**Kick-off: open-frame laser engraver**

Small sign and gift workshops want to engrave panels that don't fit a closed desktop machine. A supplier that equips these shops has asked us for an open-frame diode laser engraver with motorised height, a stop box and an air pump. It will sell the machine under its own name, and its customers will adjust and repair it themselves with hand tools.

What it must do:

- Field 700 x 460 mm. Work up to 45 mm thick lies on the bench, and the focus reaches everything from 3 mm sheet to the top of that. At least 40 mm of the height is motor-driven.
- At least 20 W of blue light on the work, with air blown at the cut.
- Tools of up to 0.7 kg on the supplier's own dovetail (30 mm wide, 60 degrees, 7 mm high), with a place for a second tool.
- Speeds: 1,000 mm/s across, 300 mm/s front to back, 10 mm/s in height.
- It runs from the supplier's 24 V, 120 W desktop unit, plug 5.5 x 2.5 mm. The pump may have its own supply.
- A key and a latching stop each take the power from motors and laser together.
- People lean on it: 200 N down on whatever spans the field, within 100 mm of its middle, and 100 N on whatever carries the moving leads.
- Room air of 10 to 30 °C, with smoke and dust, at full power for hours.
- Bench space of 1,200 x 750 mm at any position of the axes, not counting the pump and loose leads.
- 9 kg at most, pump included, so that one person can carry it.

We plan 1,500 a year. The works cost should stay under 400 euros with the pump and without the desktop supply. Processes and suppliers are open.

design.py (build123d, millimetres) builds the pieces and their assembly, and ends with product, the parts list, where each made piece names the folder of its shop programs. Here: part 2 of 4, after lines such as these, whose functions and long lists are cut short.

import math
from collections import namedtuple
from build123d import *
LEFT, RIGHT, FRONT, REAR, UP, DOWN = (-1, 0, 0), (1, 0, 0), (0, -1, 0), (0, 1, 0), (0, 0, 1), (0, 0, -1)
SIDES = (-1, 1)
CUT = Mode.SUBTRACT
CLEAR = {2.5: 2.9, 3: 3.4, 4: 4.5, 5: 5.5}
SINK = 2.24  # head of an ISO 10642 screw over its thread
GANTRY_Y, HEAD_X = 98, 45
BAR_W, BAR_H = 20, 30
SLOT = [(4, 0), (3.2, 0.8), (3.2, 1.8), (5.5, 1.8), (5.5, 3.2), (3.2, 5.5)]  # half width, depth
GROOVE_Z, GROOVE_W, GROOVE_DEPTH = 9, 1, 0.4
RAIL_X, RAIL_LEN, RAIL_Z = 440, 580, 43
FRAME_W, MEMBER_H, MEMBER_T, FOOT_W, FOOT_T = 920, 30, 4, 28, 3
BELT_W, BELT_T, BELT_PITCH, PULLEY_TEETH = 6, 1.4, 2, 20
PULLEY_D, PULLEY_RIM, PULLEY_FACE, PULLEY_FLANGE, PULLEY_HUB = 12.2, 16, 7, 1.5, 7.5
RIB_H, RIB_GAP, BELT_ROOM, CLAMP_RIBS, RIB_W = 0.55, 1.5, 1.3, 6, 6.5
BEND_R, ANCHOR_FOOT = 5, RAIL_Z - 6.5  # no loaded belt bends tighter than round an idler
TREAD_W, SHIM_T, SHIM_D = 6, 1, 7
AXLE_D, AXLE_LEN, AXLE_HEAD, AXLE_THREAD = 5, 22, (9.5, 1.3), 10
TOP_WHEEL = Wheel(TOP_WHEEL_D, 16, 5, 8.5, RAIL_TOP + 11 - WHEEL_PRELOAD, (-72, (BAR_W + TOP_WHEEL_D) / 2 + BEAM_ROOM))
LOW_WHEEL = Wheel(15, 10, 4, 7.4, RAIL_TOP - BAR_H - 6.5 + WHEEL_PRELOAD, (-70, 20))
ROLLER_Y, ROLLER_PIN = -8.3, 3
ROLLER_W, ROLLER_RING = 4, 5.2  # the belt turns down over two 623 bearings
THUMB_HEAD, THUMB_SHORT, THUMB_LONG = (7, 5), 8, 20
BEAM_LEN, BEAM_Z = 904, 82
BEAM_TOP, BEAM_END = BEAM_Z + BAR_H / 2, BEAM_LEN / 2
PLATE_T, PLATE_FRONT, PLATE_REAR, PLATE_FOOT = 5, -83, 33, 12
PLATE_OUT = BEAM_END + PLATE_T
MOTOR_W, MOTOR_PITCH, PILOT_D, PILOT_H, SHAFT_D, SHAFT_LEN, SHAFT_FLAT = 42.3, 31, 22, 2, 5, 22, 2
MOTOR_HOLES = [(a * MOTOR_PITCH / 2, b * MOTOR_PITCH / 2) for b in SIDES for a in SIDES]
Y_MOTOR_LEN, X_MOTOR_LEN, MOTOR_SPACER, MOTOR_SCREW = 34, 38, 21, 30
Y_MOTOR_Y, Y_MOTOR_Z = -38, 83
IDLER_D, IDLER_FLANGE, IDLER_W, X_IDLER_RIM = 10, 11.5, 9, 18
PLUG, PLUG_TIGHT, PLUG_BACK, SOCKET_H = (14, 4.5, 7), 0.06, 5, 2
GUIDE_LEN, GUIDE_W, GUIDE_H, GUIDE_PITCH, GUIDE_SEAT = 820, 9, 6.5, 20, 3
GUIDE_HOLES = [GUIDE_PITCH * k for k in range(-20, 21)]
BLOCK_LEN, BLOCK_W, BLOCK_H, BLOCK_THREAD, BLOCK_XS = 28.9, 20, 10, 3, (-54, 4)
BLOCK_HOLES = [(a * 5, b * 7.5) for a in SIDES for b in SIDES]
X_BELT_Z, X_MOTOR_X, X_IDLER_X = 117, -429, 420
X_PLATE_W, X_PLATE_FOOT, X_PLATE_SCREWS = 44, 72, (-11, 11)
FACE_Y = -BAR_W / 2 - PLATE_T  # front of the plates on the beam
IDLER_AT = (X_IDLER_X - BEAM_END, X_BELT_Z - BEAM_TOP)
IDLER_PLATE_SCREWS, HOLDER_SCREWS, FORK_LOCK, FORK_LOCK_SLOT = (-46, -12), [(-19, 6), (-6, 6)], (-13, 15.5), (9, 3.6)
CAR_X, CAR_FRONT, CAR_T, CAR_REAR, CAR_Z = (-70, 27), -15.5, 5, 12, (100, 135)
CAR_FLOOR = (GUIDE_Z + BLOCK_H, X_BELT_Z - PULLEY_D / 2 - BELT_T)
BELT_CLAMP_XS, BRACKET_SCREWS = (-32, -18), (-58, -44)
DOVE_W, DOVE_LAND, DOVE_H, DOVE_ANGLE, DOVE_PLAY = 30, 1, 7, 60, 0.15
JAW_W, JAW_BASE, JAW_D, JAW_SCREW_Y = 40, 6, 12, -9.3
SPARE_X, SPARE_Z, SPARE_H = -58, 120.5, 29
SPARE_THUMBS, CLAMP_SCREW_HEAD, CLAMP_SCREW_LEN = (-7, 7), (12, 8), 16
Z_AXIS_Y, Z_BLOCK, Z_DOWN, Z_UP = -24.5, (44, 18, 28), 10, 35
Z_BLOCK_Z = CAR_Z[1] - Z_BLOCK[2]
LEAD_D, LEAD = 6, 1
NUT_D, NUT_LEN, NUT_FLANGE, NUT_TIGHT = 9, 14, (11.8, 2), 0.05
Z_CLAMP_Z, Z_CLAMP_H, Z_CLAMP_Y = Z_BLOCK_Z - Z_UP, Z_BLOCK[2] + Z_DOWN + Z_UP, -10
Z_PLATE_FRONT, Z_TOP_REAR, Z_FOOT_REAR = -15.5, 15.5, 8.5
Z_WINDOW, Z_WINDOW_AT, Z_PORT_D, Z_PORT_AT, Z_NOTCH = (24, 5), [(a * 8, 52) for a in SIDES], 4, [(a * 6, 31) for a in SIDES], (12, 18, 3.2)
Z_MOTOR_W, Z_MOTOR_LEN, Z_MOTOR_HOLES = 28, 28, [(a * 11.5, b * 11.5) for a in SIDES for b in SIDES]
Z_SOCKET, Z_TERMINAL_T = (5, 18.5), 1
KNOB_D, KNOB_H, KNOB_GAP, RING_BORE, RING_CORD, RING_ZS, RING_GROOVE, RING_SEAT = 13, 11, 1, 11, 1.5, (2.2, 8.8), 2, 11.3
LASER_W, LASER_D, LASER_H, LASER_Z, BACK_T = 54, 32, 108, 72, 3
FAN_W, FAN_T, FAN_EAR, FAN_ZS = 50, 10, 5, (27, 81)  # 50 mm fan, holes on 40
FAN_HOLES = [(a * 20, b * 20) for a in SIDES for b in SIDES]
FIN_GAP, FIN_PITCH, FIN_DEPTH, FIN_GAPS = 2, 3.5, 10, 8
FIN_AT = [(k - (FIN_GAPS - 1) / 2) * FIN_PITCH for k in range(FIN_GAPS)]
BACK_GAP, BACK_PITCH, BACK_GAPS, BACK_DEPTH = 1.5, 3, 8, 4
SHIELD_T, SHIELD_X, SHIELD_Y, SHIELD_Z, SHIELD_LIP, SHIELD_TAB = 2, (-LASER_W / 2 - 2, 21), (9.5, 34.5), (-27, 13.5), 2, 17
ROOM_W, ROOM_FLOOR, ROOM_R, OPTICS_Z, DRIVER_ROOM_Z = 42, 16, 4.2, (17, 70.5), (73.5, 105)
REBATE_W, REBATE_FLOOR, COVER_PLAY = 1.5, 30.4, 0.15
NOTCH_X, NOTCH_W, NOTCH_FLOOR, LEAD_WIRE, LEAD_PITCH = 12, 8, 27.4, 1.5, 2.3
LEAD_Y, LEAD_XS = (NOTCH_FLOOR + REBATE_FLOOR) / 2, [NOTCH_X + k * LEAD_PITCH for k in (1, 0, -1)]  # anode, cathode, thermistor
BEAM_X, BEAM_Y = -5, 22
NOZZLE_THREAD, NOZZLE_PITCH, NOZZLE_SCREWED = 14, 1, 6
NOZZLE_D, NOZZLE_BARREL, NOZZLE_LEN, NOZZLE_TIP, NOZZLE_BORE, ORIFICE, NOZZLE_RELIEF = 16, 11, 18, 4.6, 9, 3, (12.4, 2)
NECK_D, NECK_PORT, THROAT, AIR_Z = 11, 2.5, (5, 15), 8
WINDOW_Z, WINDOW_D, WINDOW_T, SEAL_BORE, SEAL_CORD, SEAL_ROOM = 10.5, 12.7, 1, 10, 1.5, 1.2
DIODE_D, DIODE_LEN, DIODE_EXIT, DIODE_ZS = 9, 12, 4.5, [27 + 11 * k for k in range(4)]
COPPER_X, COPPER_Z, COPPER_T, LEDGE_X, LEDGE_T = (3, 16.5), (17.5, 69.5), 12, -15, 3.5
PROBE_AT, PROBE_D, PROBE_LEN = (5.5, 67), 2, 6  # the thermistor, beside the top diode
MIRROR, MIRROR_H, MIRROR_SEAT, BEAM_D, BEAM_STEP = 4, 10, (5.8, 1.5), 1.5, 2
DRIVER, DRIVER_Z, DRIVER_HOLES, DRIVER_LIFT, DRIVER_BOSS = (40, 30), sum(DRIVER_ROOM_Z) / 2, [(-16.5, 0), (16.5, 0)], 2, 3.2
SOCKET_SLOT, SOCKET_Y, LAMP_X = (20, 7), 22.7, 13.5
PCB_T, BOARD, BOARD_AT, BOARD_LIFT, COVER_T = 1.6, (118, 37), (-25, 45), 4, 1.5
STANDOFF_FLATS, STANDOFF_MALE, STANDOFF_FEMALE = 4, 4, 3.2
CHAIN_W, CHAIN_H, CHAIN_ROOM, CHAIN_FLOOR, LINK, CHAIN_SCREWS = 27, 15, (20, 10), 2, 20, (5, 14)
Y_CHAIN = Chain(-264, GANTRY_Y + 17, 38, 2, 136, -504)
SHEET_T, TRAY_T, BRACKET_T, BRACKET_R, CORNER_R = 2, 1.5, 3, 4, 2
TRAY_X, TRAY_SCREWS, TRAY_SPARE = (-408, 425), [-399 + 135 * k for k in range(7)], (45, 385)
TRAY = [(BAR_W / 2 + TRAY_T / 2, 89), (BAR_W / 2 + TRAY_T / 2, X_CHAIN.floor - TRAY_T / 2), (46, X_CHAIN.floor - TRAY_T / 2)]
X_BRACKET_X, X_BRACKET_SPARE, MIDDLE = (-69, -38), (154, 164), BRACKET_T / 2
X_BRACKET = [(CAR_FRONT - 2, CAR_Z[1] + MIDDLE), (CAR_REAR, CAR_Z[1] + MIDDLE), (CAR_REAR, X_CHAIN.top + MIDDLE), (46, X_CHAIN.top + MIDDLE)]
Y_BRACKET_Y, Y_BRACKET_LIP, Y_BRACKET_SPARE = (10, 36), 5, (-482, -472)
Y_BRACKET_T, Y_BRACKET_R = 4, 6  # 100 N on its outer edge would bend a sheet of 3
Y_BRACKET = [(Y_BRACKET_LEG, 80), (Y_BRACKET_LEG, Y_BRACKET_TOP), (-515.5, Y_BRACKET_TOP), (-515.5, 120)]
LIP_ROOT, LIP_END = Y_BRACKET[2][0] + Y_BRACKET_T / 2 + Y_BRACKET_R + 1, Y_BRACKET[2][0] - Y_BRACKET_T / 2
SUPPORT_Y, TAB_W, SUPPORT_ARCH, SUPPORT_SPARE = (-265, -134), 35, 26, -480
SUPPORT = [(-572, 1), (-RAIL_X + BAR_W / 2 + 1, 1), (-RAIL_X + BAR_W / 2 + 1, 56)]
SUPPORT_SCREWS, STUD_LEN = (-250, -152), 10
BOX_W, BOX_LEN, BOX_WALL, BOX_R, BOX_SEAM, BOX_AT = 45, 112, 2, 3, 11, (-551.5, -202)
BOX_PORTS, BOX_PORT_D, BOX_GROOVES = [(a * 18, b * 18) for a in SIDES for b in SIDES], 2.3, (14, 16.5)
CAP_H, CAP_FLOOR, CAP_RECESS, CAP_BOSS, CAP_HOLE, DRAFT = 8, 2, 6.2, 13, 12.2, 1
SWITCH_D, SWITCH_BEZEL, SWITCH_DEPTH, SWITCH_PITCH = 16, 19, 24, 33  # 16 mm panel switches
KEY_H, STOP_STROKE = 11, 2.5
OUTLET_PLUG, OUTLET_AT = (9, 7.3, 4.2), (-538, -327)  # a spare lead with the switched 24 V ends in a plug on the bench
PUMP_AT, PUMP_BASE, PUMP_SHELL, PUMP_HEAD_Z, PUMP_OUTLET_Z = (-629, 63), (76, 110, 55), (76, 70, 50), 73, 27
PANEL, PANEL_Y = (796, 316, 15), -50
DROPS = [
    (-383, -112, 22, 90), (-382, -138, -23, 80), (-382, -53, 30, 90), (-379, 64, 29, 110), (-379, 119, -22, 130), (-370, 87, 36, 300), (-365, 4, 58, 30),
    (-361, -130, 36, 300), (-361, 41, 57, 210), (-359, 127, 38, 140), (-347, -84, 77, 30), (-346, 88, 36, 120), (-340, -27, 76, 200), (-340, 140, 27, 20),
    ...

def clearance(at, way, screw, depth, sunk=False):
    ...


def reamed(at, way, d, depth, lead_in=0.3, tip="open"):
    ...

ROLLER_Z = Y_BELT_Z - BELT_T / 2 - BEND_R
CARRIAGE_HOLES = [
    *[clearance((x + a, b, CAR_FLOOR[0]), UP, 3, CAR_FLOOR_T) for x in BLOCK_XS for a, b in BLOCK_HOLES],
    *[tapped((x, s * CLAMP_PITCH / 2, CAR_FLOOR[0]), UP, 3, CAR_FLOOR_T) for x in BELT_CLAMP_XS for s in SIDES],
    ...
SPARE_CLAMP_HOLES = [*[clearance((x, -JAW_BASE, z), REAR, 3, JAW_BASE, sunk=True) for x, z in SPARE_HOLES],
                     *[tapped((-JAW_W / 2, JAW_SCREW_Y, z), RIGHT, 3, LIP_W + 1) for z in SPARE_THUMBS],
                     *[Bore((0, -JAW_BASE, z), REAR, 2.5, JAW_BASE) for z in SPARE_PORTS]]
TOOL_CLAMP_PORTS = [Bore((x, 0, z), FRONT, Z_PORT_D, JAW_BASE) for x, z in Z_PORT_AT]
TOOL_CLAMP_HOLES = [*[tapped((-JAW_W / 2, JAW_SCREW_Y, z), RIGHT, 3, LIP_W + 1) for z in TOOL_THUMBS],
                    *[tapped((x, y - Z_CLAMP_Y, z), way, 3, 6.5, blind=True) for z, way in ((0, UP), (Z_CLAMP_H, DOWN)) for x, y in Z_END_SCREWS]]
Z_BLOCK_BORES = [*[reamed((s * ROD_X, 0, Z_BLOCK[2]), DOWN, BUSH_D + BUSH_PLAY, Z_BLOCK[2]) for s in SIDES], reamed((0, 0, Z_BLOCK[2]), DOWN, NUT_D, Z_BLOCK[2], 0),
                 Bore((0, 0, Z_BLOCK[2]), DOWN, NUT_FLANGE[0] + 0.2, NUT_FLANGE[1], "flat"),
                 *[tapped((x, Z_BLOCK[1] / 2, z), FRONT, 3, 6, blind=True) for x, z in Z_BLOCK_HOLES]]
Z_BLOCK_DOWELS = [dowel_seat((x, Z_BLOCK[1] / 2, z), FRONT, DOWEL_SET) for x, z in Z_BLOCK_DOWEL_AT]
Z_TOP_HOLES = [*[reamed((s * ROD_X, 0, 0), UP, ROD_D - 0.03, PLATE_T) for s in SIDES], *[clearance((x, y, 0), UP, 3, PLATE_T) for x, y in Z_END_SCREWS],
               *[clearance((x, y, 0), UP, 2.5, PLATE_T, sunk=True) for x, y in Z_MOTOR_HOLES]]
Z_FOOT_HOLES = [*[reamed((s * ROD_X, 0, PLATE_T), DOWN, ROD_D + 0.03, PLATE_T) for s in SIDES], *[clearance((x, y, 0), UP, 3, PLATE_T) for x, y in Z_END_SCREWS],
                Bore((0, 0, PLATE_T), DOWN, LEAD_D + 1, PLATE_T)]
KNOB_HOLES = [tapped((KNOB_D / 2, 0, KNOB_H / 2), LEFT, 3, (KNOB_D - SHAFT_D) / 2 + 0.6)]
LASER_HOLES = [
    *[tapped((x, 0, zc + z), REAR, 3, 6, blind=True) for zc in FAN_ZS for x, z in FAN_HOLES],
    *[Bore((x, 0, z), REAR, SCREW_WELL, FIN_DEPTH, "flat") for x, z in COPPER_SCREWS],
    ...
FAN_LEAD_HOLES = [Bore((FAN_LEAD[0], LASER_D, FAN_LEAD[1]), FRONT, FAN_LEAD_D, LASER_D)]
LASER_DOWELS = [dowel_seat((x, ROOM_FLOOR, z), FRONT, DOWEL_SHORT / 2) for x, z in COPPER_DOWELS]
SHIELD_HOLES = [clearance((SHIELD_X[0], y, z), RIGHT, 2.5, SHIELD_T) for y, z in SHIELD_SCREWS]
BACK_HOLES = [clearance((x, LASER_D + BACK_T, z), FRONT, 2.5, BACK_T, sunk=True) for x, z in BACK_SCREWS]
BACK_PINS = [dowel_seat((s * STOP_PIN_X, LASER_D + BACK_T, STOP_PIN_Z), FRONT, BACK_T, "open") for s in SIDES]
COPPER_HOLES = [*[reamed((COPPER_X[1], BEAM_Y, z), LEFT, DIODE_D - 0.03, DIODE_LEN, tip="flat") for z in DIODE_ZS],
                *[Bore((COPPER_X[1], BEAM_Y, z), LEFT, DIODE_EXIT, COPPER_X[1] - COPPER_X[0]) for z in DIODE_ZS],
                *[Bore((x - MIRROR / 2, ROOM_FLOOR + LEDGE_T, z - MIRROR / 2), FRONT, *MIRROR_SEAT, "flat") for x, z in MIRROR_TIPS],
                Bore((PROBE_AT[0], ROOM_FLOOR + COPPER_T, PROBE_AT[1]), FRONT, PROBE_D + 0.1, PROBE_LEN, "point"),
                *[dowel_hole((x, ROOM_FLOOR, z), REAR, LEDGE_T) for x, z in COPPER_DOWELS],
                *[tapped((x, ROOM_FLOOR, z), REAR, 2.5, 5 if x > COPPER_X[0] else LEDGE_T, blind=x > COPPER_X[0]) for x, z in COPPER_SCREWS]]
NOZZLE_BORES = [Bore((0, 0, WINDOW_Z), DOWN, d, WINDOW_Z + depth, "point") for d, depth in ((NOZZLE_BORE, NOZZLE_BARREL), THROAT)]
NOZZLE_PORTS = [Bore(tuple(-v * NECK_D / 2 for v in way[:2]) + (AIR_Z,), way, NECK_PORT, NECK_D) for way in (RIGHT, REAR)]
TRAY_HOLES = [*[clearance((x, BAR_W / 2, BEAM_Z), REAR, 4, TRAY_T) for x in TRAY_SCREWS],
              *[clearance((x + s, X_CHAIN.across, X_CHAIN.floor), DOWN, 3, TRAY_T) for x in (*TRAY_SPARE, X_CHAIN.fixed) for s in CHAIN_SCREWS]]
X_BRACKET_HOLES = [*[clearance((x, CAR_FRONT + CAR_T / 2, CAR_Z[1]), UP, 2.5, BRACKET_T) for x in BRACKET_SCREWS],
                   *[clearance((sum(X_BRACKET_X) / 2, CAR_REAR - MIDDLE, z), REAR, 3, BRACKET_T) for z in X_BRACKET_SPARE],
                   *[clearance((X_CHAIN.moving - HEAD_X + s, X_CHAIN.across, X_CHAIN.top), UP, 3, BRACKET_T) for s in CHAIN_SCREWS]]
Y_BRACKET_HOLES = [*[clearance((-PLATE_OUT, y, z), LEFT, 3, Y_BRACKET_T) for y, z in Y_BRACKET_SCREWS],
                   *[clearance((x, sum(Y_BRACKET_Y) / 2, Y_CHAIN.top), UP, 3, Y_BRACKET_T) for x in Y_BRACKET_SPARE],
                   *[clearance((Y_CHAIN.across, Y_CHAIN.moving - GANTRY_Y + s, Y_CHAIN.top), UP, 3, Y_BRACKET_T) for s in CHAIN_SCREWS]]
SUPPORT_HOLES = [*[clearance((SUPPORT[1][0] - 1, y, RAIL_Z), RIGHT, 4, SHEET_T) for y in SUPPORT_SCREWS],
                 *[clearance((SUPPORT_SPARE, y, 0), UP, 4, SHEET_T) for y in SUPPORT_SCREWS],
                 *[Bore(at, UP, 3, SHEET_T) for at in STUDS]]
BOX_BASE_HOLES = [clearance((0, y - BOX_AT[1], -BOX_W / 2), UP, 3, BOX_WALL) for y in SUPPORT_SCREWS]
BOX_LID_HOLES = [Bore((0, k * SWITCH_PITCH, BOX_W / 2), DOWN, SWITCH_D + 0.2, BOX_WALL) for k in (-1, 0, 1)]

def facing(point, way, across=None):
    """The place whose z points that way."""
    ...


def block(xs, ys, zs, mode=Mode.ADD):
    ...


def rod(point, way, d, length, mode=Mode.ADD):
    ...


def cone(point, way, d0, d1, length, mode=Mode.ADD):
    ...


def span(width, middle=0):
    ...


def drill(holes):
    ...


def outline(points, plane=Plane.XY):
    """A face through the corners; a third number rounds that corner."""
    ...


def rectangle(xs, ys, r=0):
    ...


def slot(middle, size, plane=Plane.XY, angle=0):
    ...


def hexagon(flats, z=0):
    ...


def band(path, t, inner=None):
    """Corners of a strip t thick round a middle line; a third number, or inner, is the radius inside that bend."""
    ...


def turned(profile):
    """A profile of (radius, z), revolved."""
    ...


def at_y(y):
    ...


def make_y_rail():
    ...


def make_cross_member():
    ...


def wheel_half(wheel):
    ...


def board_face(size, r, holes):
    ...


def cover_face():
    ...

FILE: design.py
def make_board_cover():
    with BuildPart() as cover:
        extrude(cover_face(), COVER_T, dir=UP)
    return cover.part


def folded(path, t, inner, plane, ends):
    """Sheet folded along its middle line."""
    extrude(outline(band(path, t, inner), plane.offset(ends[0])), ends[1] - ends[0], dir=plane.z_dir)


def round_corners(sheet, path, plane):
    """The corners at both ends of a folded section."""
    place = lambda edge: tuple(plane.to_local_coords(edge.center()))[:2]
    fillet([e for e in sheet.edges() if min(math.dist(place(e), end) for end in (path[0], path[-1])) < 0.01], CORNER_R)


def make_chain_tray():
    with BuildPart() as tray:
        folded(TRAY, TRAY_T, TRAY_T, Plane.YZ, TRAY_X)
        round_corners(tray, TRAY, Plane.YZ)
        drill(TRAY_HOLES)
    return tray.part


def make_x_bracket():
    with BuildPart() as bracket:
        folded(X_BRACKET, BRACKET_T, BRACKET_R, Plane.YZ, X_BRACKET_X)
        round_corners(bracket, X_BRACKET, Plane.YZ)
        drill(X_BRACKET_HOLES)
    return bracket.part


def make_y_bracket():
    lip, top = Y_BRACKET_Y[0] + Y_BRACKET_LIP, Y_CHAIN.top + Y_BRACKET_T
    with BuildPart() as bracket:
        folded(Y_BRACKET, Y_BRACKET_T, Y_BRACKET_R, Plane.XZ, [-y for y in Y_BRACKET_Y[::-1]])
        block((LIP_END - 1, LIP_ROOT), (lip, Y_BRACKET_Y[1]), (BEAM_TOP, top), CUT)
        extrude(outline([(LIP_ROOT, lip + Y_BRACKET_T), (LIP_ROOT, Y_BRACKET_Y[1]), (LIP_END, Y_BRACKET_Y[1], CORNER_R), (LIP_END, lip + Y_BRACKET_T, CORNER_R)],
                        Plane.XY.offset(top)), Y_BRACKET_T, dir=DOWN)
        round_corners(bracket, Y_BRACKET, Plane.XZ)
        drill(Y_BRACKET_HOLES)
    return bracket.part


def make_box_support():
    with BuildPart() as support:
        folded(SUPPORT, SHEET_T, SHEET_T, Plane.XZ, [-y for y in SUPPORT_Y[::-1]])
        block((SUPPORT[0][0], SUPPORT[1][0] + 1), (SUPPORT_Y[0] + TAB_W, SUPPORT_Y[1] - TAB_W), (0, SUPPORT_ARCH), CUT)
        round_corners(support, SUPPORT, Plane.XZ)
        drill(SUPPORT_HOLES)
    return support.part


# ---------------------------------------------------------------- head

def carriage_section():
    back = CAR_FRONT + CAR_T
    return outline([(CAR_FRONT, CAR_Z[0], 0.5), (back, CAR_Z[0], 0.5), (back, CAR_FLOOR[0]), (CAR_REAR, CAR_FLOOR[0], 0.5), (CAR_REAR, CAR_FLOOR[1], 0.5),
                    (back, CAR_FLOOR[1]), (back, CAR_Z[1], 0.4), (CAR_FRONT, CAR_Z[1], 0.4)], Plane.YZ.offset(CAR_X[0]))


def make_carriage():
    with BuildPart() as carriage:
        extrude(carriage_section(), CAR_X[1] - CAR_X[0], dir=RIGHT)
        drill(CARRIAGE_HOLES)
    return carriage.part


def dove_half(height):
    """Half the dovetail's width at this height over its broad face."""
    return DOVE_W / 2 - max(height - DOVE_LAND, 0) / math.tan(math.radians(DOVE_ANGLE))


def jaw_section():
    half = [(JAW_W / 2, 0, 0.5), (JAW_W / 2, -JAW_D, 0.5), *[(dove_half(h) + DOVE_PLAY, -JAW_BASE - h) for h in (JAW_D - JAW_BASE, DOVE_LAND, 0)]]
    return outline(half[::-1] + [(-x, *rest) for x, *rest in half])


def make_spare_clamp():
    with BuildPart() as clamp:
        extrude(jaw_section(), SPARE_H / 2, both=True)
        drill(SPARE_CLAMP_HOLES)
    return clamp.part


def clamp_windows():
    return [slot(place, Z_WINDOW, Plane.XZ, 90) for place in Z_WINDOW_AT]


def clamp_notch():
    return outline(rectangle(span(Z_NOTCH[0]), (-2 * Z_NOTCH[2], Z_NOTCH[1]), Z_NOTCH[2]), Plane.XZ)


def make_tool_clamp():
    with BuildPart() as clamp:
        extrude(jaw_section(), Z_CLAMP_H, dir=UP)
        for window in (*clamp_windows(), clamp_notch()):
            extrude(window, JAW_BASE, dir=FRONT, mode=CUT)
        drill(TOOL_CLAMP_HOLES + TOOL_CLAMP_PORTS)
    return clamp.part


def z_block_outline():
    return outline(rectangle(span(Z_BLOCK[0]), span(Z_BLOCK[1]), 2))


def make_z_block():
    with BuildPart() as body:
        extrude(z_block_outline(), Z_BLOCK[2], dir=UP)
        drill(Z_BLOCK_BORES + Z_BLOCK_DOWELS)
    return body.part


def z_top_face():
    with BuildSketch() as sketch:
        add(outline(rectangle(span(JAW_W), (Z_PLATE_FRONT, Z_TOP_REAR), 1.5)))
        Circle((PILOT_D + 0.2) / 2, mode=CUT)
    return sketch.sketch


def make_z_top_plate():
    with BuildPart() as plate:
        extrude(z_top_face(), PLATE_T, dir=UP)
        drill(Z_TOP_HOLES)
    return plate.part


def z_foot_face():
    return outline(rectangle(span(JAW_W), (Z_PLATE_FRONT, Z_FOOT_REAR), 1.5))


def make_z_foot_plate():
    with BuildPart() as plate:
        extrude(z_foot_face(), PLATE_T, dir=UP)
        drill(Z_FOOT_HOLES)
    return plate.part


NUT_PROFILE = [((NUT_D + NUT_TIGHT) / 2 - 0.3, -NUT_LEN), ((NUT_D + NUT_TIGHT) / 2, 0.8 - NUT_LEN), ((NUT_D + NUT_TIGHT) / 2, -NUT_FLANGE[1]),
               (NUT_FLANGE[0] / 2, -NUT_FLANGE[1]), (NUT_FLANGE[0] / 2, 0)]


def make_z_nut():
    with BuildPart() as nut:
        turned([(LEAD_D / 2, -NUT_LEN), *NUT_PROFILE, (LEAD_D / 2, 0)])
    return nut.part


def make_z_knob():
    with BuildPart() as knob:
        rod((0, 0, 0), UP, KNOB_D, KNOB_H)
        chamfer(knob.edges().filter_by(GeomType.CIRCLE).sort_by(Axis.Z)[-1], 0.4)
        for z in RING_ZS:
            revolve(outline(rectangle((RING_SEAT / 2, KNOB_D), span(RING_GROOVE, z)), Plane.XZ), Axis.Z, mode=CUT)
        drill([reamed((0, 0, KNOB_H), DOWN, SHAFT_D + 0.03, KNOB_H), *KNOB_HOLES])
    return knob.part


# ---------------------------------------------------------------- laser

def laser_outline():
    return outline(rectangle(span(LASER_W), (0, LASER_H), 1), Plane.XZ)


def laser_room(zs, grown=0, y=LASER_D):
    return outline(rectangle(span(ROOM_W + 2 * grown), (zs[0] - grown, zs[1] + grown), ROOM_R + grown), at_y(y))


def driver_well():
    """The floor of the driver's room, round the two bosses that carry the board."""
    wall, tip = ROOM_W / 2, DRIVER_HOLES[1][0] - DRIVER_BOSS
    low, high = span(2 * DRIVER_BOSS, DRIVER_Z)
    half = [(wall, DRIVER_ROOM_Z[0], ROOM_R), (wall, low, 3.2), (tip, low, 3), (tip, high, 3), (wall, high, 3.2), (wall, DRIVER_ROOM_Z[1], ROOM_R)]
    return outline(half + [(-x, *rest) for x, *rest in half[::-1]], at_y(ROOM_FLOOR))


def lead_notch():
    return slot((NOTCH_X, (OPTICS_Z[1] + DRIVER_ROOM_Z[0]) / 2), (2 * NOTCH_W, NOTCH_W), at_y(LASER_D), 90)


def socket_slot():
    return outline(rectangle(span(SOCKET_SLOT[0]), span(SOCKET_SLOT[1], SOCKET_Y), 2.1), Plane.XY.offset(LASER_H))

def make_laser_body():
    with BuildPart() as body:
        extrude(laser_outline(), LASER_D, dir=REAR)
        extrude(laser_room(OPTICS_Z), LASER_D - ROOM_FLOOR, dir=FRONT, mode=CUT)
        extrude(laser_room(OPTICS_Z, REBATE_W), LASER_D - REBATE_FLOOR, dir=FRONT, mode=CUT)
        extrude(laser_room(DRIVER_ROOM_Z), LASER_D - ROOM_FLOOR - DRIVER_LIFT, dir=FRONT, mode=CUT)
        extrude(driver_well(), DRIVER_LIFT, dir=REAR, mode=CUT)
        extrude(lead_notch(), LASER_D - NOTCH_FLOOR, dir=FRONT, mode=CUT)
        extrude(socket_slot(), LASER_H - DRIVER_ROOM_Z[1], dir=DOWN, mode=CUT)
        drill(LASER_HOLES + FAN_LEAD_HOLES + LASER_DOWELS)
        with Locations(*[(x, FIN_DEPTH / 2, LASER_H / 2) for x in FIN_AT]):
            Box(FIN_GAP, FIN_DEPTH, LASER_H, mode=CUT)
        with Locations(*[(0, FIN_DEPTH / 2, z + f) for z in FAN_ZS for f in FIN_AT]):
            Box(LASER_W, FIN_DEPTH, FIN_GAP, mode=CUT)
    return body.part


def back_section():
    face = LASER_D + BACK_T + DOVE_H
    half = [(LASER_W / 2, LASER_D), (LASER_W / 2, LASER_D + BACK_T, 0.5), *[(dove_half(h), face - h) for h in (DOVE_H, DOVE_LAND, 0)]]
    with BuildSketch() as sketch:
        add(outline(half + [(-x, *rest) for x, *rest in half[::-1]]))
        with Locations((0, face - BACK_DEPTH / 2)), GridLocations(BACK_PITCH, 0, BACK_GAPS, 1):
            Rectangle(BACK_GAP, BACK_DEPTH, mode=CUT)
    return sketch.sketch


def make_laser_back():
    with BuildPart() as back:
        extrude(back_section(), LASER_H, dir=UP)
        drill(BACK_HOLES + BACK_PINS)
    return back.part


def optics_cover_face():
    return laser_room(OPTICS_Z, REBATE_W - COVER_PLAY, REBATE_FLOOR)


def make_optics_cover():
    with BuildPart() as cover:
        extrude(optics_cover_face(), COVER_T, dir=REAR)
    return cover.part


def make_shield():
    """A tube, milled at its upper end to leave a tab and a low lip beside the laser."""
    (left, right), (front, rear), (rim, top) = SHIELD_X, SHIELD_Y, SHIELD_Z
    with BuildPart() as shield:
        extrude(outline(rectangle(SHIELD_X, SHIELD_Y, 0.5), Plane.XY.offset(rim)), top - rim, dir=UP)
        block((left + SHIELD_T, right - SHIELD_T), (front + SHIELD_T, rear - SHIELD_T), SHIELD_Z, CUT)
        block((left + SHIELD_T, right), SHIELD_Y, (0, top), CUT)
        block((left, left + SHIELD_T), (SHIELD_TAB, rear), (SHIELD_LIP, top), CUT)
        drill(SHIELD_HOLES)
    return shield.part


def diode_holder_outline():
    return outline(rectangle((LEDGE_X, COPPER_X[1]), COPPER_Z, 0.5), at_y(ROOM_FLOOR))


def make_diode_holder():
    with BuildPart() as holder:
        extrude(diode_holder_outline(), COPPER_T, dir=REAR)
        block((LEDGE_X, COPPER_X[0]), (ROOM_FLOOR + LEDGE_T, ROOM_FLOOR + COPPER_T), COPPER_Z, CUT)
        drill(COPPER_HOLES)
    return holder.part


NOZZLE_PROFILE = [(NOZZLE_TIP / 2, -NOZZLE_LEN), (NOZZLE_D / 2 - 1, -NOZZLE_BARREL), (NOZZLE_D / 2, -NOZZLE_BARREL), (NOZZLE_D / 2, 0), (NOZZLE_RELIEF[0] / 2, 0),
                  (NOZZLE_RELIEF[0] / 2, NOZZLE_RELIEF[1]), (NOZZLE_THREAD / 2, NOZZLE_RELIEF[1]), (NOZZLE_THREAD / 2, NOZZLE_SCREWED - 0.7),
                  (NOZZLE_THREAD / 2 - 0.7, NOZZLE_SCREWED), (NECK_D / 2, NOZZLE_SCREWED), (NECK_D / 2, WINDOW_Z)]


def make_nozzle():
    with BuildPart() as nozzle:
        turned([(ORIFICE / 2, -NOZZLE_LEN), *NOZZLE_PROFILE, (ORIFICE / 2, WINDOW_Z)])
        drill(NOZZLE_BORES + NOZZLE_PORTS)
    return nozzle.part


def make_driver_board():
    with BuildPart() as board:
        extrude(board_face(DRIVER, 4, DRIVER_HOLES), PCB_T)
    return board.part


# ---------------------------------------------------------------- stop box

def box_section(zs):
    with BuildSketch(Plane.XZ) as sketch:
        RectangleRounded(BOX_W, BOX_W, BOX_R)
        RectangleRounded(BOX_W - 2 * BOX_WALL, BOX_W - 2 * BOX_WALL, BOX_R, mode=CUT)
        for x, z in BOX_PORTS:
            with Locations((x, z)):
                Rectangle(5.4, 5.4)
                Circle(BOX_PORT_D / 2, mode=CUT)
                Rectangle(5, 1.2, rotation=math.degrees(math.atan2(-z, -x)), align=(Align.MIN, Align.CENTER), mode=CUT)
        with Locations(*[(s * x, BOX_W / 2) for s in SIDES for x in BOX_GROOVES]):
            Rectangle(GROOVE_W, 2 * GROOVE_DEPTH, mode=CUT)
        with Locations(*[(s * BOX_W / 2, -BOX_GROOVES[0]) for s in SIDES]):
            Rectangle(2 * GROOVE_DEPTH, GROOVE_W, mode=CUT)
        add(outline(rectangle(span(BOX_W), zs)), mode=Mode.INTERSECT)
    return sketch.sketch


def make_box_base():
    with BuildPart() as base:
        extrude(box_section((-BOX_W / 2, BOX_SEAM)), BOX_LEN / 2, both=True)
        drill(BOX_BASE_HOLES)
    return base.part


def make_box_lid():
    with BuildPart() as lid:
        extrude(box_section((BOX_SEAM, BOX_W / 2)), BOX_LEN / 2, both=True)
        drill(BOX_LID_HOLES)
    return lid.part


def cap_hollow():
    """The room inside an end cap, between its four screw bosses."""
    def rim(z):
        lean = z * math.tan(math.radians(DRAFT))
        a, b = BOX_W / 2 - BOX_WALL - lean, CAP_BOSS - lean
        arm = [(a, -b, 1), (a, b, 1), (b, b, 4.9)]
        return outline([(*tuple(Vector(x, y).rotate(Axis.Z, 90 * k))[:2], r) for k in range(4) for x, y, r in arm], Plane.XY.offset(z))

    with BuildPart() as hollow:
        loft([rim(0), rim(CAP_H - BOX_WALL)], ruled=True)
        fillet(hollow.edges().group_by(Axis.Z)[-1], 0.6)
    return hollow.part


def cap_skin():
    with BuildPart() as skin:
        extrude(outline(rectangle(span(BOX_W), span(BOX_W), BOX_R)), CAP_H, taper=DRAFT)
        chamfer(skin.edges().group_by(Axis.Z)[-1], 0.5)
        rod((0, 0, CAP_H), DOWN, CAP_HOLE, BOX_WALL, CUT)
        for x, y in BOX_PORTS:
            cone((x, y, CAP_FLOOR), UP, CAP_RECESS - 0.2, CAP_RECESS, CAP_H - CAP_FLOOR, CUT)
            rod((x, y, 0), UP, 3.2, CAP_FLOOR, CUT)
    return skin.part


def make_box_cap():
    with BuildPart() as cap:
        add(cap_skin())
        add(cap_hollow(), mode=CUT)
    return cap.part


# ---------------------------------------------------------------- bought parts

def make_screw(kind, d, length):
    """ISO 4762 cap, ISO 7380 button, ISO 10642 countersunk, ISO 4026 set and tapping screws."""
    r, tip = d / 2, 0.12 * d
    head = {"ISO4762": [(r, 0), (0.91 * d, 0), (0.91 * d, 0.9 * d), (0.82 * d, d), (0, d)],
            "ISO7380": [(r, 0), (0.95 * d, 0), (0.95 * d, 0.08 * d), (0.8 * d, 0.33 * d, 0.6 * d), (0.38 * d, 0.55 * d), (0, 0.55 * d)],
            "ISO10642": [(r, -(SINK - 1) * r), (SINK * r, 0), (0, 0)],
            "ISO4026": [(r, 0), (0, 0)],
            "TAPPING": [(r, 0), (0.95 * d, 0), (0.95 * d, 0.45 * d), (0.62 * d, 0.83 * d), (0, 0.83 * d)]}[kind]
    with BuildPart() as screw:
        turned([(0, -length), (r - tip, -length), (r, tip - length), *head])
        extrude(hexagon(d * (0.8 if kind == "ISO4762" else 0.5 if kind == "ISO4026" else 0.62), head[-1][1]), 0.4 * d, dir=DOWN, mode=CUT)
    return screw.part


def make_thumbscrew(length, head=THUMB_HEAD, socket=0):
    d, h = head
    with BuildPart() as screw:
        turned([(0, -length), (1.2, -length), (1.5, 0.3 - length), (1.5, 0), (d / 2, 0), (d / 2, h), (0, h)])
        with PolarLocations(d / 2, 2 * d):
            Cylinder(0.35, 2 * h, mode=CUT)
        if socket:
            extrude(hexagon(socket, h), socket, dir=DOWN, mode=CUT)
    return screw.part


def make_standoff():
    with BuildPart() as standoff:
        extrude(hexagon(STANDOFF_FLATS), BOARD_LIFT)
        rod((0, 0, 0), DOWN, 2.5, STANDOFF_MALE)
        rod((0, 0, BOARD_LIFT), DOWN, 2.5, STANDOFF_FEMALE, CUT)
    return standoff.part


def make_nut(d, flats, height):
    with BuildPart() as nut:
        extrude(hexagon(flats), height)
        rod((0, 0, 0), UP, d, height, CUT)
    return nut.part


def make_lock_nut():
    """ISO 10511 M3, with its nylon ring."""
    with BuildPart() as nut:
        extrude(hexagon(5.5), 2.4)
        cone((0, 0, 2.4), UP, 5.2, 4.4, 1.6)
        rod((0, 0, 0), UP, 3, 4, CUT)
    return nut.part


def make_axle():
    """A sleeve nut: the bearings sit on its smooth shank."""
    (head_d, head_h), floor = AXLE_HEAD, AXLE_THREAD - AXLE_LEN
    with BuildPart() as axle:
        turned([(0, floor), (2, floor), (2, -AXLE_LEN), (AXLE_D / 2 - 0.2, -AXLE_LEN), (AXLE_D / 2, 0.3 - AXLE_LEN), (AXLE_D / 2, 0), (head_d / 2, 0), (head_d / 2, head_h, 0.5), (0, head_h)])
        extrude(hexagon(2.5, head_h), 2.5, dir=DOWN, mode=CUT)
    return axle.part


def make_stud():
    """A self-clinching stud. Its flush head and knurl, which the press sinks into the sheet, are left off"""
    with BuildPart() as stud:
        rod((0, 0, 0), UP, 3, STUD_LEN)
        chamfer(stud.edges().filter_by(GeomType.CIRCLE).sort_by(Axis.Z)[-1], 0.35)
    return stud.part


def make_tube(outer, bore, length):
    """Spacers, shims, bearing rings and bushings."""
    with BuildPart() as tube:
        turned(rectangle((bore / 2, outer / 2), (0, length)))
    return tube.part


def make_pin(d, length):
    with BuildPart() as pin:
        rod((0, 0, 0), UP, d, length)
        chamfer(pin.edges().filter_by(GeomType.CIRCLE), 0.1 * d)
    return pin.part


def make_slot_nut(d):
    """A sprung ball holds it where it is put."""
    half = [(2.9, -0.3), (2.9, -1.8), (4.9, -1.8), (4.9, -3.3), (3.6, -4.6)]
    with BuildPart() as nut:
        extrude(outline(half + [(-y, z) for y, z in half[::-1]], Plane.YZ), 5, both=True)
        with Locations((3.5, 0, 1.2 - SLOT[-1][1])):
            Sphere(1.2)
        rod((0, 0, 0), DOWN, d, 5, CUT)
    return nut.part


def cut_corners(width, corner, z):
    a, b = width / 2, width / 2 - corner
    return outline([(a, -b), (a, b), (b, a), (-b, a), (-a, b), (-a, -b), (-b, -a), (b, -a)], Plane.XY.offset(z))


def motor_socket(length):
    """The socket on a stepper's +y side."""
    zs = span(PLUG[1], PLUG_BACK - length)
    block(span(PLUG[0] + 2), (0, MOTOR_W / 2 + SOCKET_H), (-length, zs[1] + 1.5))
    block(span(PLUG[0]), (MOTOR_W / 2 - 1, MOTOR_W / 2 + SOCKET_H), zs, CUT)


def make_motor(length):
    with BuildPart() as motor:
        extrude(cut_corners(MOTOR_W, 5.5, 0), length, dir=DOWN)
        extrude(cut_corners(MOTOR_W, 4, 0), 8, dir=DOWN)
        extrude(cut_corners(MOTOR_W, 4, -length), 10, dir=UP)
        rod((0, 0, 0), UP, PILOT_D, PILOT_H)
        motor_socket(length)
        rod((0, 0, -length), UP, SHAFT_D + 0.1, length + PILOT_H, CUT)
        rod((0, 0, -length), UP, 9, 2, CUT)
        for x, y in MOTOR_HOLES:
            rod((x, y, 0), DOWN, 3, 5, CUT)
            rod((x, y, -length), UP, 5.6, 1.2, CUT)
    return motor.part


def make_motor_shaft(length):
    with BuildPart() as shaft:
        rod((0, 0, 2 - length), UP, SHAFT_D, length - 2 + SHAFT_LEN)
        chamfer(shaft.edges().filter_by(GeomType.CIRCLE), 0.3)
        block(span(SHAFT_D), (SHAFT_FLAT, SHAFT_D), (PILOT_H + 3, SHAFT_LEN), CUT)
    return shaft.part


def make_plug():
    with BuildPart() as plug:
        block(span(PLUG[0] + PLUG_TIGHT), (0, PLUG[2]), span(PLUG[1]))
        block(span(PLUG[0] - 4), (PLUG[2] - 1, PLUG[2]), (1, PLUG[1]), CUT)
    return plug.part


def toothed_wheel():
    rod((0, 0, -PULLEY_FACE / 2), UP, PULLEY_D, PULLEY_FACE)
    with PolarLocations(PULLEY_D / 2 - 0.15, PULLEY_TEETH):
        Cylinder(0.6, PULLEY_FACE, mode=CUT)


PULLEY_SCREW_Z = (PULLEY_FACE + PULLEY_HUB) / 2


def make_pulley():
    with BuildPart() as pulley:
        toothed_wheel()
        rod((0, 0, -PULLEY_FACE / 2), DOWN, PULLEY_RIM, PULLEY_FLANGE)
        rod((0, 0, PULLEY_FACE / 2), UP, PULLEY_RIM, PULLEY_HUB)
        rod((0, 0, -PULLEY_FACE), UP, SHAFT_D + 0.02, 3 * PULLEY_FACE, CUT)
        for way in (REAR, RIGHT):
            rod((0, 0, PULLEY_SCREW_Z), way, 3, PULLEY_RIM, CUT)
    return pulley.part


def make_x_idler():
    with BuildPart() as idler:
        toothed_wheel()
        for s in SIDES:
            rod((0, 0, s * PULLEY_FACE / 2), (0, 0, s), X_IDLER_RIM, 0.75)
        rod((0, 0, -PULLEY_FACE), UP, 5.3, 2 * PULLEY_FACE, CUT)
    return idler.part


def make_y_idler():
    h, f = IDLER_W / 2, IDLER_W / 2 - 1
    with BuildPart() as idler:
        turned([(2.65, -h), (IDLER_FLANGE / 2, -h), (IDLER_FLANGE / 2, -f), (IDLER_D / 2, -f), (IDLER_D / 2, f), (IDLER_FLANGE / 2, f), (IDLER_FLANGE / 2, h), (2.65, h)])
    return idler.part


def make_guide_rail():
    with BuildPart() as rail:
        block(span(GUIDE_LEN), span(GUIDE_W), (0, GUIDE_H))
        for s in SIDES:
            rod((-GUIDE_LEN / 2, s * GUIDE_W / 2, 4.3), RIGHT, 1.8, GUIDE_LEN, CUT)
        with Locations(*[(x, 0, GUIDE_H) for x in GUIDE_HOLES]):
            CounterBoreHole(1.75, 3, GUIDE_H - GUIDE_SEAT, GUIDE_H)
    return rail.part


def make_guide_block():
    with BuildPart() as runner:
        block(span(BLOCK_LEN - 10), span(BLOCK_W), (2, BLOCK_H))
        block(span(BLOCK_LEN), span(BLOCK_W - 0.6), (2, BLOCK_H - 0.4))
        block(span(BLOCK_LEN), span(GUIDE_W + 0.1), (0, GUIDE_H + 0.1), CUT)
        for s in SIDES:
            rod((-BLOCK_LEN / 2, s * GUIDE_W / 2, 4.3), RIGHT, 1.7, BLOCK_LEN)
        for x, y in BLOCK_HOLES:
            rod((x, y, BLOCK_H), DOWN, 3, BLOCK_THREAD, CUT)
    return runner.part


def make_z_motor():
    """The terminal plate on its back carries the socket, which opens upward."""
    plate, (socket_x, socket_y) = -Z_MOTOR_LEN - Z_TERMINAL_T, Z_SOCKET
    with BuildPart() as motor:
        extrude(cut_corners(Z_MOTOR_W, 3.5, 0), Z_MOTOR_LEN, dir=DOWN)
        extrude(cut_corners(Z_MOTOR_W, 1.5, 0), 6, dir=DOWN)
        extrude(cut_corners(Z_MOTOR_W, 1.5, -Z_MOTOR_LEN), 6, dir=UP)
        rod((0, 0, 0), UP, PILOT_D, PILOT_H)
        extrude(cut_corners(Z_MOTOR_W, 1.5, plate), Z_TERMINAL_T, dir=UP)
        block(span(PLUG[0] + 2, socket_x), (0, socket_y), (plate, -Z_MOTOR_LEN))
        block(span(PLUG[0] + 2, socket_x), span(PLUG[1] + 2, socket_y), (plate - 3, -Z_MOTOR_LEN))
        block(span(PLUG[0], socket_x), span(PLUG[1], socket_y), (plate - 3, plate), CUT)
        rod((0, 0, plate), UP, KNOB_D + 3, Z_TERMINAL_T, CUT)
        rod((0, 0, -Z_MOTOR_LEN), UP, SHAFT_D + 0.1, Z_MOTOR_LEN, CUT)
        rod((0, 0, 0), UP, LEAD_D + 0.4, PILOT_H, CUT)
        for x, y in Z_MOTOR_HOLES:
            rod((x, y, 0), DOWN, 2.5, 4, CUT)
            rod((x, y, plate), DOWN, 3.8, 1.3)
    return motor.part


LEAD_LEN = Z_CLAMP_H + 2 * PLATE_T - 1


def make_z_screw():
    """The Z motor's shaft: lead screw at one end, a flat for the knob at the other."""
    end = Z_MOTOR_LEN + KNOB_GAP + KNOB_H
    with BuildPart() as screw:
        rod((0, 0, 0.5), DOWN, SHAFT_D, end)
        rod((0, 0, 0.5), UP, LEAD_D, LEAD_LEN - 0.5)
        circles = screw.edges().filter_by(GeomType.CIRCLE).sort_by(Axis.Z)
        chamfer([circles[0], circles[-1]], 0.5)
        block(span(SHAFT_D), (SHAFT_FLAT, SHAFT_D), (-end, -Z_MOTOR_LEN - 2), CUT)
    return screw.part


def make_o_ring(bore, cord):
    with BuildPart() as ring:
        Torus((bore + cord) / 2, cord / 2)
    return ring.part


def make_fan():
    with BuildPart() as blade:
        with BuildSketch(Plane.XY.offset(5.5).rotated((24, 0, 0))):
            with BuildLine():
                Polyline((22, 5.5), (12, 3), (12, -3.5), (21.5, -6))
                ThreePointArc((21.5, -6), (22.8, 0), (22, 5.5))
            make_face()
        extrude(amount=0.5, both=True)
    with BuildPart() as fan:
        extrude(outline(rectangle(span(FAN_W), span(FAN_W), 4)), FAN_EAR, dir=UP)
        rod((0, 0, 0), UP, FAN_W - 0.4, FAN_T)
        for x, y in FAN_HOLES:
            rod((x, y, 0), UP, 9, FAN_T - 1)
            rod((x, y, FAN_EAR), UP, 5.9, FAN_T, CUT)
            rod((x, y, 0), UP, CLEAR[3], FAN_EAR, CUT)
        rod((0, 0, 0), UP, FAN_W - 2.6, FAN_T, CUT)
        rod((0, 0, 0), UP, 26, FAN_T - 0.5)
        rod((0, 0, FAN_T - 1), UP, 4, 1, CUT)
        with PolarLocations(18, 3):
            Box(13, 3, 1.2, align=(Align.CENTER, Align.CENTER, Align.MIN))
        with PolarLocations(0, 7):
            add(blade.part)
    return fan.part


def make_gap_pad(size):
    with BuildPart() as pad:
        Box(*size, align=(Align.CENTER, Align.CENTER, Align.MAX))
    return pad.part


def make_lead_seal():
    """Silicone, as it sets round the leads in their notch."""
    with BuildPart() as seal:
        block(span(NOTCH_W, NOTCH_X), (NOTCH_FLOOR, REBATE_FLOOR), (OPTICS_Z[1], DRIVER_ROOM_Z[0]))
        for x in LEAD_XS:
            rod((x, LEAD_Y, OPTICS_Z[1]), UP, LEAD_WIRE, DRIVER_ROOM_Z[0] - OPTICS_Z[1], CUT)
    return seal.part


def make_thermistor():
    with BuildPart() as bead:
        turned([(0, -PROBE_LEN), (PROBE_D / 2, -PROBE_LEN, 0.8), (PROBE_D / 2, 0), (0, 0)])
    return bead.part


def make_outlet_plug():
    length, width, height = OUTLET_PLUG
    with BuildPart() as plug:
        block((0, length), span(width), (0, height))
        for s in SIDES:
            block((1, length), span(0.8, s * 2.2), (height, height + 0.7))
    return plug.part


def make_diode():
    with BuildPart() as diode:
        rod((0, 0, 0), UP, DIODE_D, DIODE_LEN)
        rod((0, 0, 0), UP, BEAM_D, 0.8, CUT)
        for s in SIDES:
            rod((s * 1.3, 0, DIODE_LEN), UP, 0.6, 3)
    return diode.part


def make_mirror():
    with BuildPart() as prism:
        extrude(outline([(0, 0), (-MIRROR, 0), (-MIRROR, -MIRROR)], Plane.XZ), MIRROR_H, dir=REAR)
    return prism.part


def make_glass(d, t):
    with BuildPart() as glass:
        rod((0, 0, 0), UP, d, t)
    return glass.part


ELBOW_OUT, ELBOW_UP = 8, 23


def make_air_elbow():
    with BuildPart() as elbow:
        rod((0, 0, 0), DOWN, 5, 4)
        rod((0, 0, 0), UP, 7.5, 4)
        rod((0, 0, 4), UP, 9.5, 8)
        extrude(hexagon(8, 12), 4)
        rod((0, 0, ELBOW_OUT), REAR, 7, 9)
        rod((0, 9, ELBOW_OUT), REAR, 11, ELBOW_UP - 12)
        rod((0, 9, ELBOW_OUT), REAR, 8, ELBOW_UP - 9)
        rod((0, ELBOW_UP, ELBOW_OUT), FRONT, 11, 1.5)
        rod((0, ELBOW_UP, ELBOW_OUT), FRONT, 6.1, 12, CUT)
        rod((0, 0, ELBOW_OUT), REAR, 3, ELBOW_UP, CUT)
        rod((0, 0, -4), UP, 2.4, 4 + ELBOW_OUT + 1, CUT)
    return elbow.part


def loop_of(chain):
    """Where the middle of its bend lies."""
    return (chain.links * LINK - math.pi * (chain.top - chain.floor - CHAIN_H) / 2 + chain.fixed + chain.moving) / 2


def make_chain(chain):
    """A drag chain as it lies, its links as one piece: x along its runs from the middle of the bend, z up from the lower run's back."""
    low, high, r = loop_of(chain) - chain.fixed, loop_of(chain) - chain.moving, (chain.top - chain.floor) / 2
    bend = math.pi * (r - CHAIN_H / 2)

    def on_back(s):
        angle = min(max(s - low, 0) / bend, 1) * math.pi
        x = r * math.sin(angle) + min(s - low, 0) - max(s - low - bend, 0)
        return Pos(x, 0, r - r * math.cos(angle)) * Rot(0, -math.degrees(angle), 0)

    def run(inset, thickness):
        m = inset + thickness / 2
        with BuildSketch(Plane.XZ) as sketch:
            with Locations((0, r)):
                Circle(r - inset)
                Circle(r - inset - thickness, mode=CUT)
                Rectangle(r, 2 * r, align=(Align.MAX, Align.CENTER), mode=CUT)
            add(outline(rectangle((-low, 0), span(thickness, m))))
            add(outline(rectangle((-high, 0), span(thickness, 2 * r - m))))
        return sketch.sketch

    (inside, room), base = CHAIN_ROOM, (Align.CENTER, Align.CENTER, Align.MIN)
    joints = [LINK * k for k in range(1, chain.links)]
    with BuildPart() as links:
        extrude(run(0, CHAIN_H), CHAIN_W / 2, both=True)
        extrude(run((CHAIN_H - room) / 2, room), inside / 2, both=True, mode=CUT)
        with Locations(*[on_back(s) * Pos(0, 0, CHAIN_H / 2) for s in joints]):
            Box(8, inside, CHAIN_H, align=base, mode=CUT)
        with Locations(*[on_back(s) * Pos(0, 0, CHAIN_FLOOR) for s in (LINK / 2 - 1, joints[-1] + LINK / 2 + 1)]):
            Box(LINK, inside, CHAIN_H, align=base, mode=CUT)
        with Locations(*[on_back(s) for s in joints]):
            Box(1.2, CHAIN_W, 2.4, mode=CUT)
        with Locations(*[on_back(s) * Pos(0, k * CHAIN_W / 2, CHAIN_H / 2) for s in joints for k in SIDES]):
            Box(0.8, 1, CHAIN_H, mode=CUT)
        with Locations(*[on_back(s + LINK / 2) * Pos(0, k * 7, CHAIN_H) for s in joints[:-1] for k in SIDES]):
            Box(3, 4, 1.6, mode=CUT)
        with Locations(*[on_back(s) * Pos(0, k * CHAIN_W / 2, CHAIN_H / 2) * Rot(90, 0, 0) for s in joints for k in SIDES]):
            Cylinder(2.5, 1.6, mode=CUT)
        drill([clearance((s - low, 0, CHAIN_FLOOR), DOWN, 3, CHAIN_FLOOR) for s in CHAIN_SCREWS])
        drill([clearance((s - high, 0, 2 * r - CHAIN_FLOOR), UP, 3, CHAIN_FLOOR) for s in CHAIN_SCREWS])
    return links.part


def make_switch(bezel_h, bore=0):
    with BuildPart() as switch:
        rod((0, 0, 0), UP, SWITCH_BEZEL, bezel_h)
        chamfer(switch.edges().filter_by(GeomType.CIRCLE).sort_by(Axis.Z)[-1], 1)
        rod((0, 0, 0), DOWN, SWITCH_D, 10)
        rod((0, 0, 0), DOWN, 14, SWITCH_DEPTH)
        for s in SIDES:
            block(span(2.8), span(0.6, s * 4), (-SWITCH_DEPTH - 5, -SWITCH_DEPTH))
        rod((0, 0, bezel_h), DOWN, bore or 13, 12 if bore else 1, CUT)
        if not bore:
            rod((0, 0, bezel_h), DOWN, 12, 1)
    return switch.part


def make_key():
    with BuildPart() as key:
        rod((0, 0, 0), DOWN, 9.9, 11.9)
        extrude(outline([(-4, 0), (4, 0), (4, 4), (10, 8, 2), (10, 20, 3), (4, 26, 3), (-4, 26, 3), (-10, 20, 3), (-10, 8, 2), (-4, 4)], Plane.XZ), 2, both=True)
        rod((0, -2, 21), REAR, 3.5, 4, CUT)
    return key.part


def make_stop_cap():
    with BuildPart() as cap:
        turned([(0, STOP_STROKE - 12), (4.95, STOP_STROKE - 12), (4.95, STOP_STROKE), (10, STOP_STROKE), (10, STOP_STROKE + 4.5, 1.5), (0, STOP_STROKE + 6)])
    return cap.part


def make_gland():
    with BuildPart() as gland:
        turned([(0, -8), (6, -8), (6, 5.5), (8.3, 5.5), (8.3, 7), (7.4, 7), (7.4, 18, 3), (6, 22), (0, 22)])
        extrude(hexagon(15), 3.5)
        extrude(hexagon(15, 7), 9)
        rod((0, 0, -8), UP, 7, 30, CUT)
    return gland.part


def make_jack():
    with BuildPart() as jack:
        turned([(0, -14), (6, -14), (6, 0), (7, 0), (7, 2), (2.85, 2), (2.85, -9), (1.2, -9), (1.2, 0), (0, 0)])
        for s in SIDES:
            block(span(0.6, s * 3), span(2.8), (-19, -14))
    return jack.part


def make_pump_body():
    """Air tank, the two diaphragm heads and their ducts."""
    (w, d, h), (_, shell_d, shell_h) = PUMP_BASE, PUMP_SHELL
    with BuildPart() as pump:
        extrude(outline(rectangle(span(w), span(d), 5)), h, dir=UP)
        for s in SIDES:
            block(span(w - 8), (s * shell_d / 2, s * (shell_d / 2 + 11)), (h, h + 9))
            extrude(outline([(s * 30, h - 17), (s * 66, h - 17, 3), (s * 68, h - 6, 3), (s * 64, h), (s * 30, h)], at_y(-d / 2)), 14, dir=REAR)
            rod((s * 61, -d / 2 + 6, h - 4), REAR, 11, 36)
            rod((s * 61, -16, h - 6), UP, 10, 20)
            extrude(outline(rectangle(span(shell_d - 2), (h - 8, h + shell_h - 2), 7), Plane.YZ.offset(s * w / 2)), 7, dir=(s, 0, 0))
            cone((s * (w / 2 + 7), 0, PUMP_HEAD_Z), (s, 0, 0), 48, 42, 12)
            rod((s * w / 2, -15, PUMP_HEAD_Z - 4), (s, 0, 0), 22, 36)
            rod((s * w / 2, 13, PUMP_HEAD_Z + 2), (s, 0, 0), 28, 38)
            for y in (8, 18):
                block((s * 56, s * 64), span(2, y), (PUMP_HEAD_Z + 2, PUMP_HEAD_Z + 17))
            block((s * 56, s * 58), (8, 18), (PUMP_HEAD_Z + 2, PUMP_HEAD_Z + 17))
            for k in SIDES:
                rod((s * w / 2, k * 27, h + shell_h - 9), (s, 0, 0), 5.5, 9.5)
        rod((0, -d / 2, PUMP_OUTLET_Z), FRONT, 12, 20)
        rod((0, -d / 2 - 20, PUMP_OUTLET_Z), REAR, 8, 12, CUT)
    return pump.part


def make_pump_shell():
    w, d, h = PUMP_SHELL
    section = lambda inset, x: outline([(inset - d / 2, 0), (d / 2 - inset, 0), (d / 2 - inset, h - inset, 2), (inset - d / 2, h - inset, 2)], Plane.YZ.offset(x))
    with BuildPart() as shell:
        extrude(section(1.2, 0), w / 2, both=True)
        for k in range(-11, 12):
            extrude(section(0, 3.2 * k), 2.8 if abs(k) == 11 else 0.9, both=True)
    return shell.part


def make_push_fitting():
    with BuildPart() as fitting:
        rod((0, 0, 0), DOWN, 8, 6)
        extrude(hexagon(11), 7)
        rod((0, 0, -6), UP, 4, 13, CUT)
    return fitting.part


def make_panel():
    with BuildSketch() as drop:
        with BuildLine():
            ThreePointArc((-0.3, 0.17), (-0.45, -0.02), (-0.28, -0.2))
            ThreePointArc((-0.28, -0.2), (0.2, -0.12), (0.58, 0.26))
            ThreePointArc((0.58, 0.26), (0.15, 0.13), (-0.3, 0.17))
        make_face()
    drops = [Pos(x, y) * Rot(0, 0, angle) * Rot(180 * (size < 0), 0, 0) * scale(drop.sketch, abs(size), about=(0, 0, 0)) for x, y, size, angle in DROPS]
    with BuildPart() as panel:
        with BuildSketch():
            Rectangle(*PANEL[:2])
            add(drops, mode=CUT)
        extrude(amount=PANEL[2])
    return panel.part


if __name__ == "__main__":
    def on(place, holes, lift=0):
        """Where screws stand in these holes."""
        return [place * facing(Vector(h.at) - Vector(h.way) * lift, -Vector(h.way)) for h in holes]

    def behind(place, holes):
        """The same, from the holes' far ends."""
        return [place * facing(Vector(h.at) + Vector(h.way) * h.depth, h.way) for h in holes]

    def seated(place, holes):
        """Where pins stand on these holes' floors."""
        return [p * FLIP for p in behind(place, holes)]

    def copies(piece, places):
        return [place * piece for place in places]

    FLIP = Rot(180, 0, 0)
    gantry, head = Pos(0, GANTRY_Y, 0), Pos(HEAD_X, GANTRY_Y, 0)
    members = [Pos(0, -RAIL_LEN / 2, 0), Pos(0, RAIL_LEN / 2, 0) * Rot(0, 0, 180)]
    tensioners = [Pos(s * RAIL_X, -RAIL_LEN / 2 - MEMBER_T, 0) for s in SIDES]
    anchors = [Pos(s * RAIL_X, RAIL_LEN / 2 + MEMBER_T, 0) for s in SIDES]
    rear_clamps = [a * facing((0, BEND_R + RIB_H, RAIL_Z), REAR, RIGHT) for a in anchors]
    rollers = [t * facing((x, ROLLER_Y, ROLLER_Z), RIGHT) for t in tensioners for x in (-ROLLER_W, 0)]
    beam = gantry * Pos(0, 0, BEAM_Z)
    belt_clamps = rear_clamps + [head * facing((x, 0, CAR_FLOOR[1]), UP, REAR) for x in BELT_CLAMP_XS]

    hubs = [(w, gantry * facing((s * RAIL_X, y, w.z), (s, 0, 0), REAR)) for w in (TOP_WHEEL, LOW_WHEEL) for s in SIDES for y in w.ys]
    seats = {kind: [hub * Pos(0, 0, z) for w, hub in hubs if w == kind for z in (SHIM_T / 2, -wheel_half(w))] for kind in (TOP_WHEEL, LOW_WHEEL)}
    shims = [*[hub * Pos(0, 0, -SHIM_T / 2) for _, hub in hubs], *[hub * Pos(0, 0, -wheel_half(w) - SHIM_T) for w, hub in hubs[4:]],
             *[hub * Pos(0, 0, wheel_half(w)) for w, hub in hubs[4:]]]
    y_motors = [gantry * facing((s * (BEAM_END - MOTOR_SPACER), Y_MOTOR_Y, Y_MOTOR_Z), (s, 0, 0), (0, s, 0)) for s in SIDES]
    x_motor = gantry * facing((X_MOTOR_X, MOTOR_SPACER - BAR_W / 2, X_BELT_Z), FRONT, UP)
    y_reach = RAIL_X - BEAM_END + MOTOR_SPACER
    pulleys = [*[m * Pos(0, 0, y_reach) for m in y_motors], x_motor * Pos(0, 0, MOTOR_SPACER - BAR_W / 2)]
    idlers = [m * Pos(*p, y_reach) for m in y_motors for p in MOTOR_HOLES[:2]]
    near, far = y_reach - IDLER_W / 2, MOTOR_SPACER - y_reach - IDLER_W / 2
    x_plate, beam_end = gantry * Pos(X_MOTOR_X, FACE_Y, X_BELT_Z), gantry * Pos(BEAM_END, 0, BEAM_TOP)
    x_idler = beam_end * facing((IDLER_AT[0], 0, IDLER_AT[1]), FRONT)
    m4_seats = [*[gantry * facing((x, -BAR_W / 2, BEAM_Z), FRONT, RIGHT) for x in [X_MOTOR_X + x for x in X_PLATE_SCREWS] + [BEAM_END + x for x in IDLER_PLATE_SCREWS]],
                *[gantry * facing((x, BAR_W / 2, BEAM_Z), REAR, RIGHT) for x in TRAY_SCREWS],
                *[facing((BAR_W / 2 - RAIL_X, y, RAIL_Z), RIGHT, REAR) for y in SUPPORT_SCREWS]]
    board = gantry * facing((-PLATE_OUT - BOARD_LIFT, *BOARD_AT), LEFT, FRONT)
    cover = board * Pos(0, 0, PCB_T + BOARD_LIFT)
    z_axis = head * Pos(0, Z_AXIS_Y, 0)
    z_block, z_top, z_foot = (z_axis * Pos(0, 0, z) for z in (Z_BLOCK_Z, Z_CLAMP_Z + Z_CLAMP_H, Z_CLAMP_Z - PLATE_T))
    z_motor = z_top * facing((0, 0, PLATE_T), DOWN, LEFT)
    knob = z_top * Pos(0, 0, PLATE_T + Z_MOTOR_LEN + KNOB_GAP) * Rot(0, 0, 90)
    tool_clamp, spare_clamp = z_axis * Pos(0, Z_CLAMP_Y, Z_CLAMP_Z), head * Pos(SPARE_X, CAR_FRONT, SPARE_Z)
    laser = tool_clamp * Pos(DOVE_PLAY, -JAW_BASE - DOVE_H - BACK_T - LASER_D, LASER_Z - Z_CLAMP_Z)
    grip = dove_half(-JAW_SCREW_Y - JAW_BASE - 1.2) - DOVE_PLAY + CLAMP_SCREW_LEN - JAW_W / 2
    z_plug = z_motor * Pos(*Z_SOCKET, -Z_MOTOR_LEN - Z_TERMINAL_T) * Rot(-90, 0, 0)
    optics = laser * Pos(BEAM_X, BEAM_Y, 0)
    driver = laser * facing((0, ROOM_FLOOR + DRIVER_LIFT, DRIVER_Z), REAR, LEFT)
    elbow = laser * facing((-LASER_W / 2, BEAM_Y, AIR_Z), LEFT, FRONT)
    box = Pos(*BOX_AT, SHEET_T + BOX_W / 2)
    caps = [box * facing((0, s * BOX_LEN / 2, 0), (0, s, 0), RIGHT) for s in SIDES]
    switches = on(box, BOX_LID_HOLES)
    tray_ends, chain_ends = on(gantry, TRAY_HOLES[-2:], CHAIN_FLOOR), on(gantry, Y_BRACKET_HOLES[4:], CHAIN_FLOOR) + on(head, X_BRACKET_HOLES[4:], CHAIN_FLOOR)
    pump, outlet_plug = Pos(*PUMP_AT, 0), Pos(*OUTLET_AT, 0) * Rot(0, 0, -30)
    outlet = pump * facing((0, -PUMP_BASE[1] / 2 - 20, PUMP_OUTLET_Z), FRONT)

    assembly = Compound(children=[
        *copies(make_y_rail(), [Pos(s * RAIL_X, 0, RAIL_Z) for s in SIDES]),  # Y rail
        *copies(make_cross_member(), members),  # Cross member
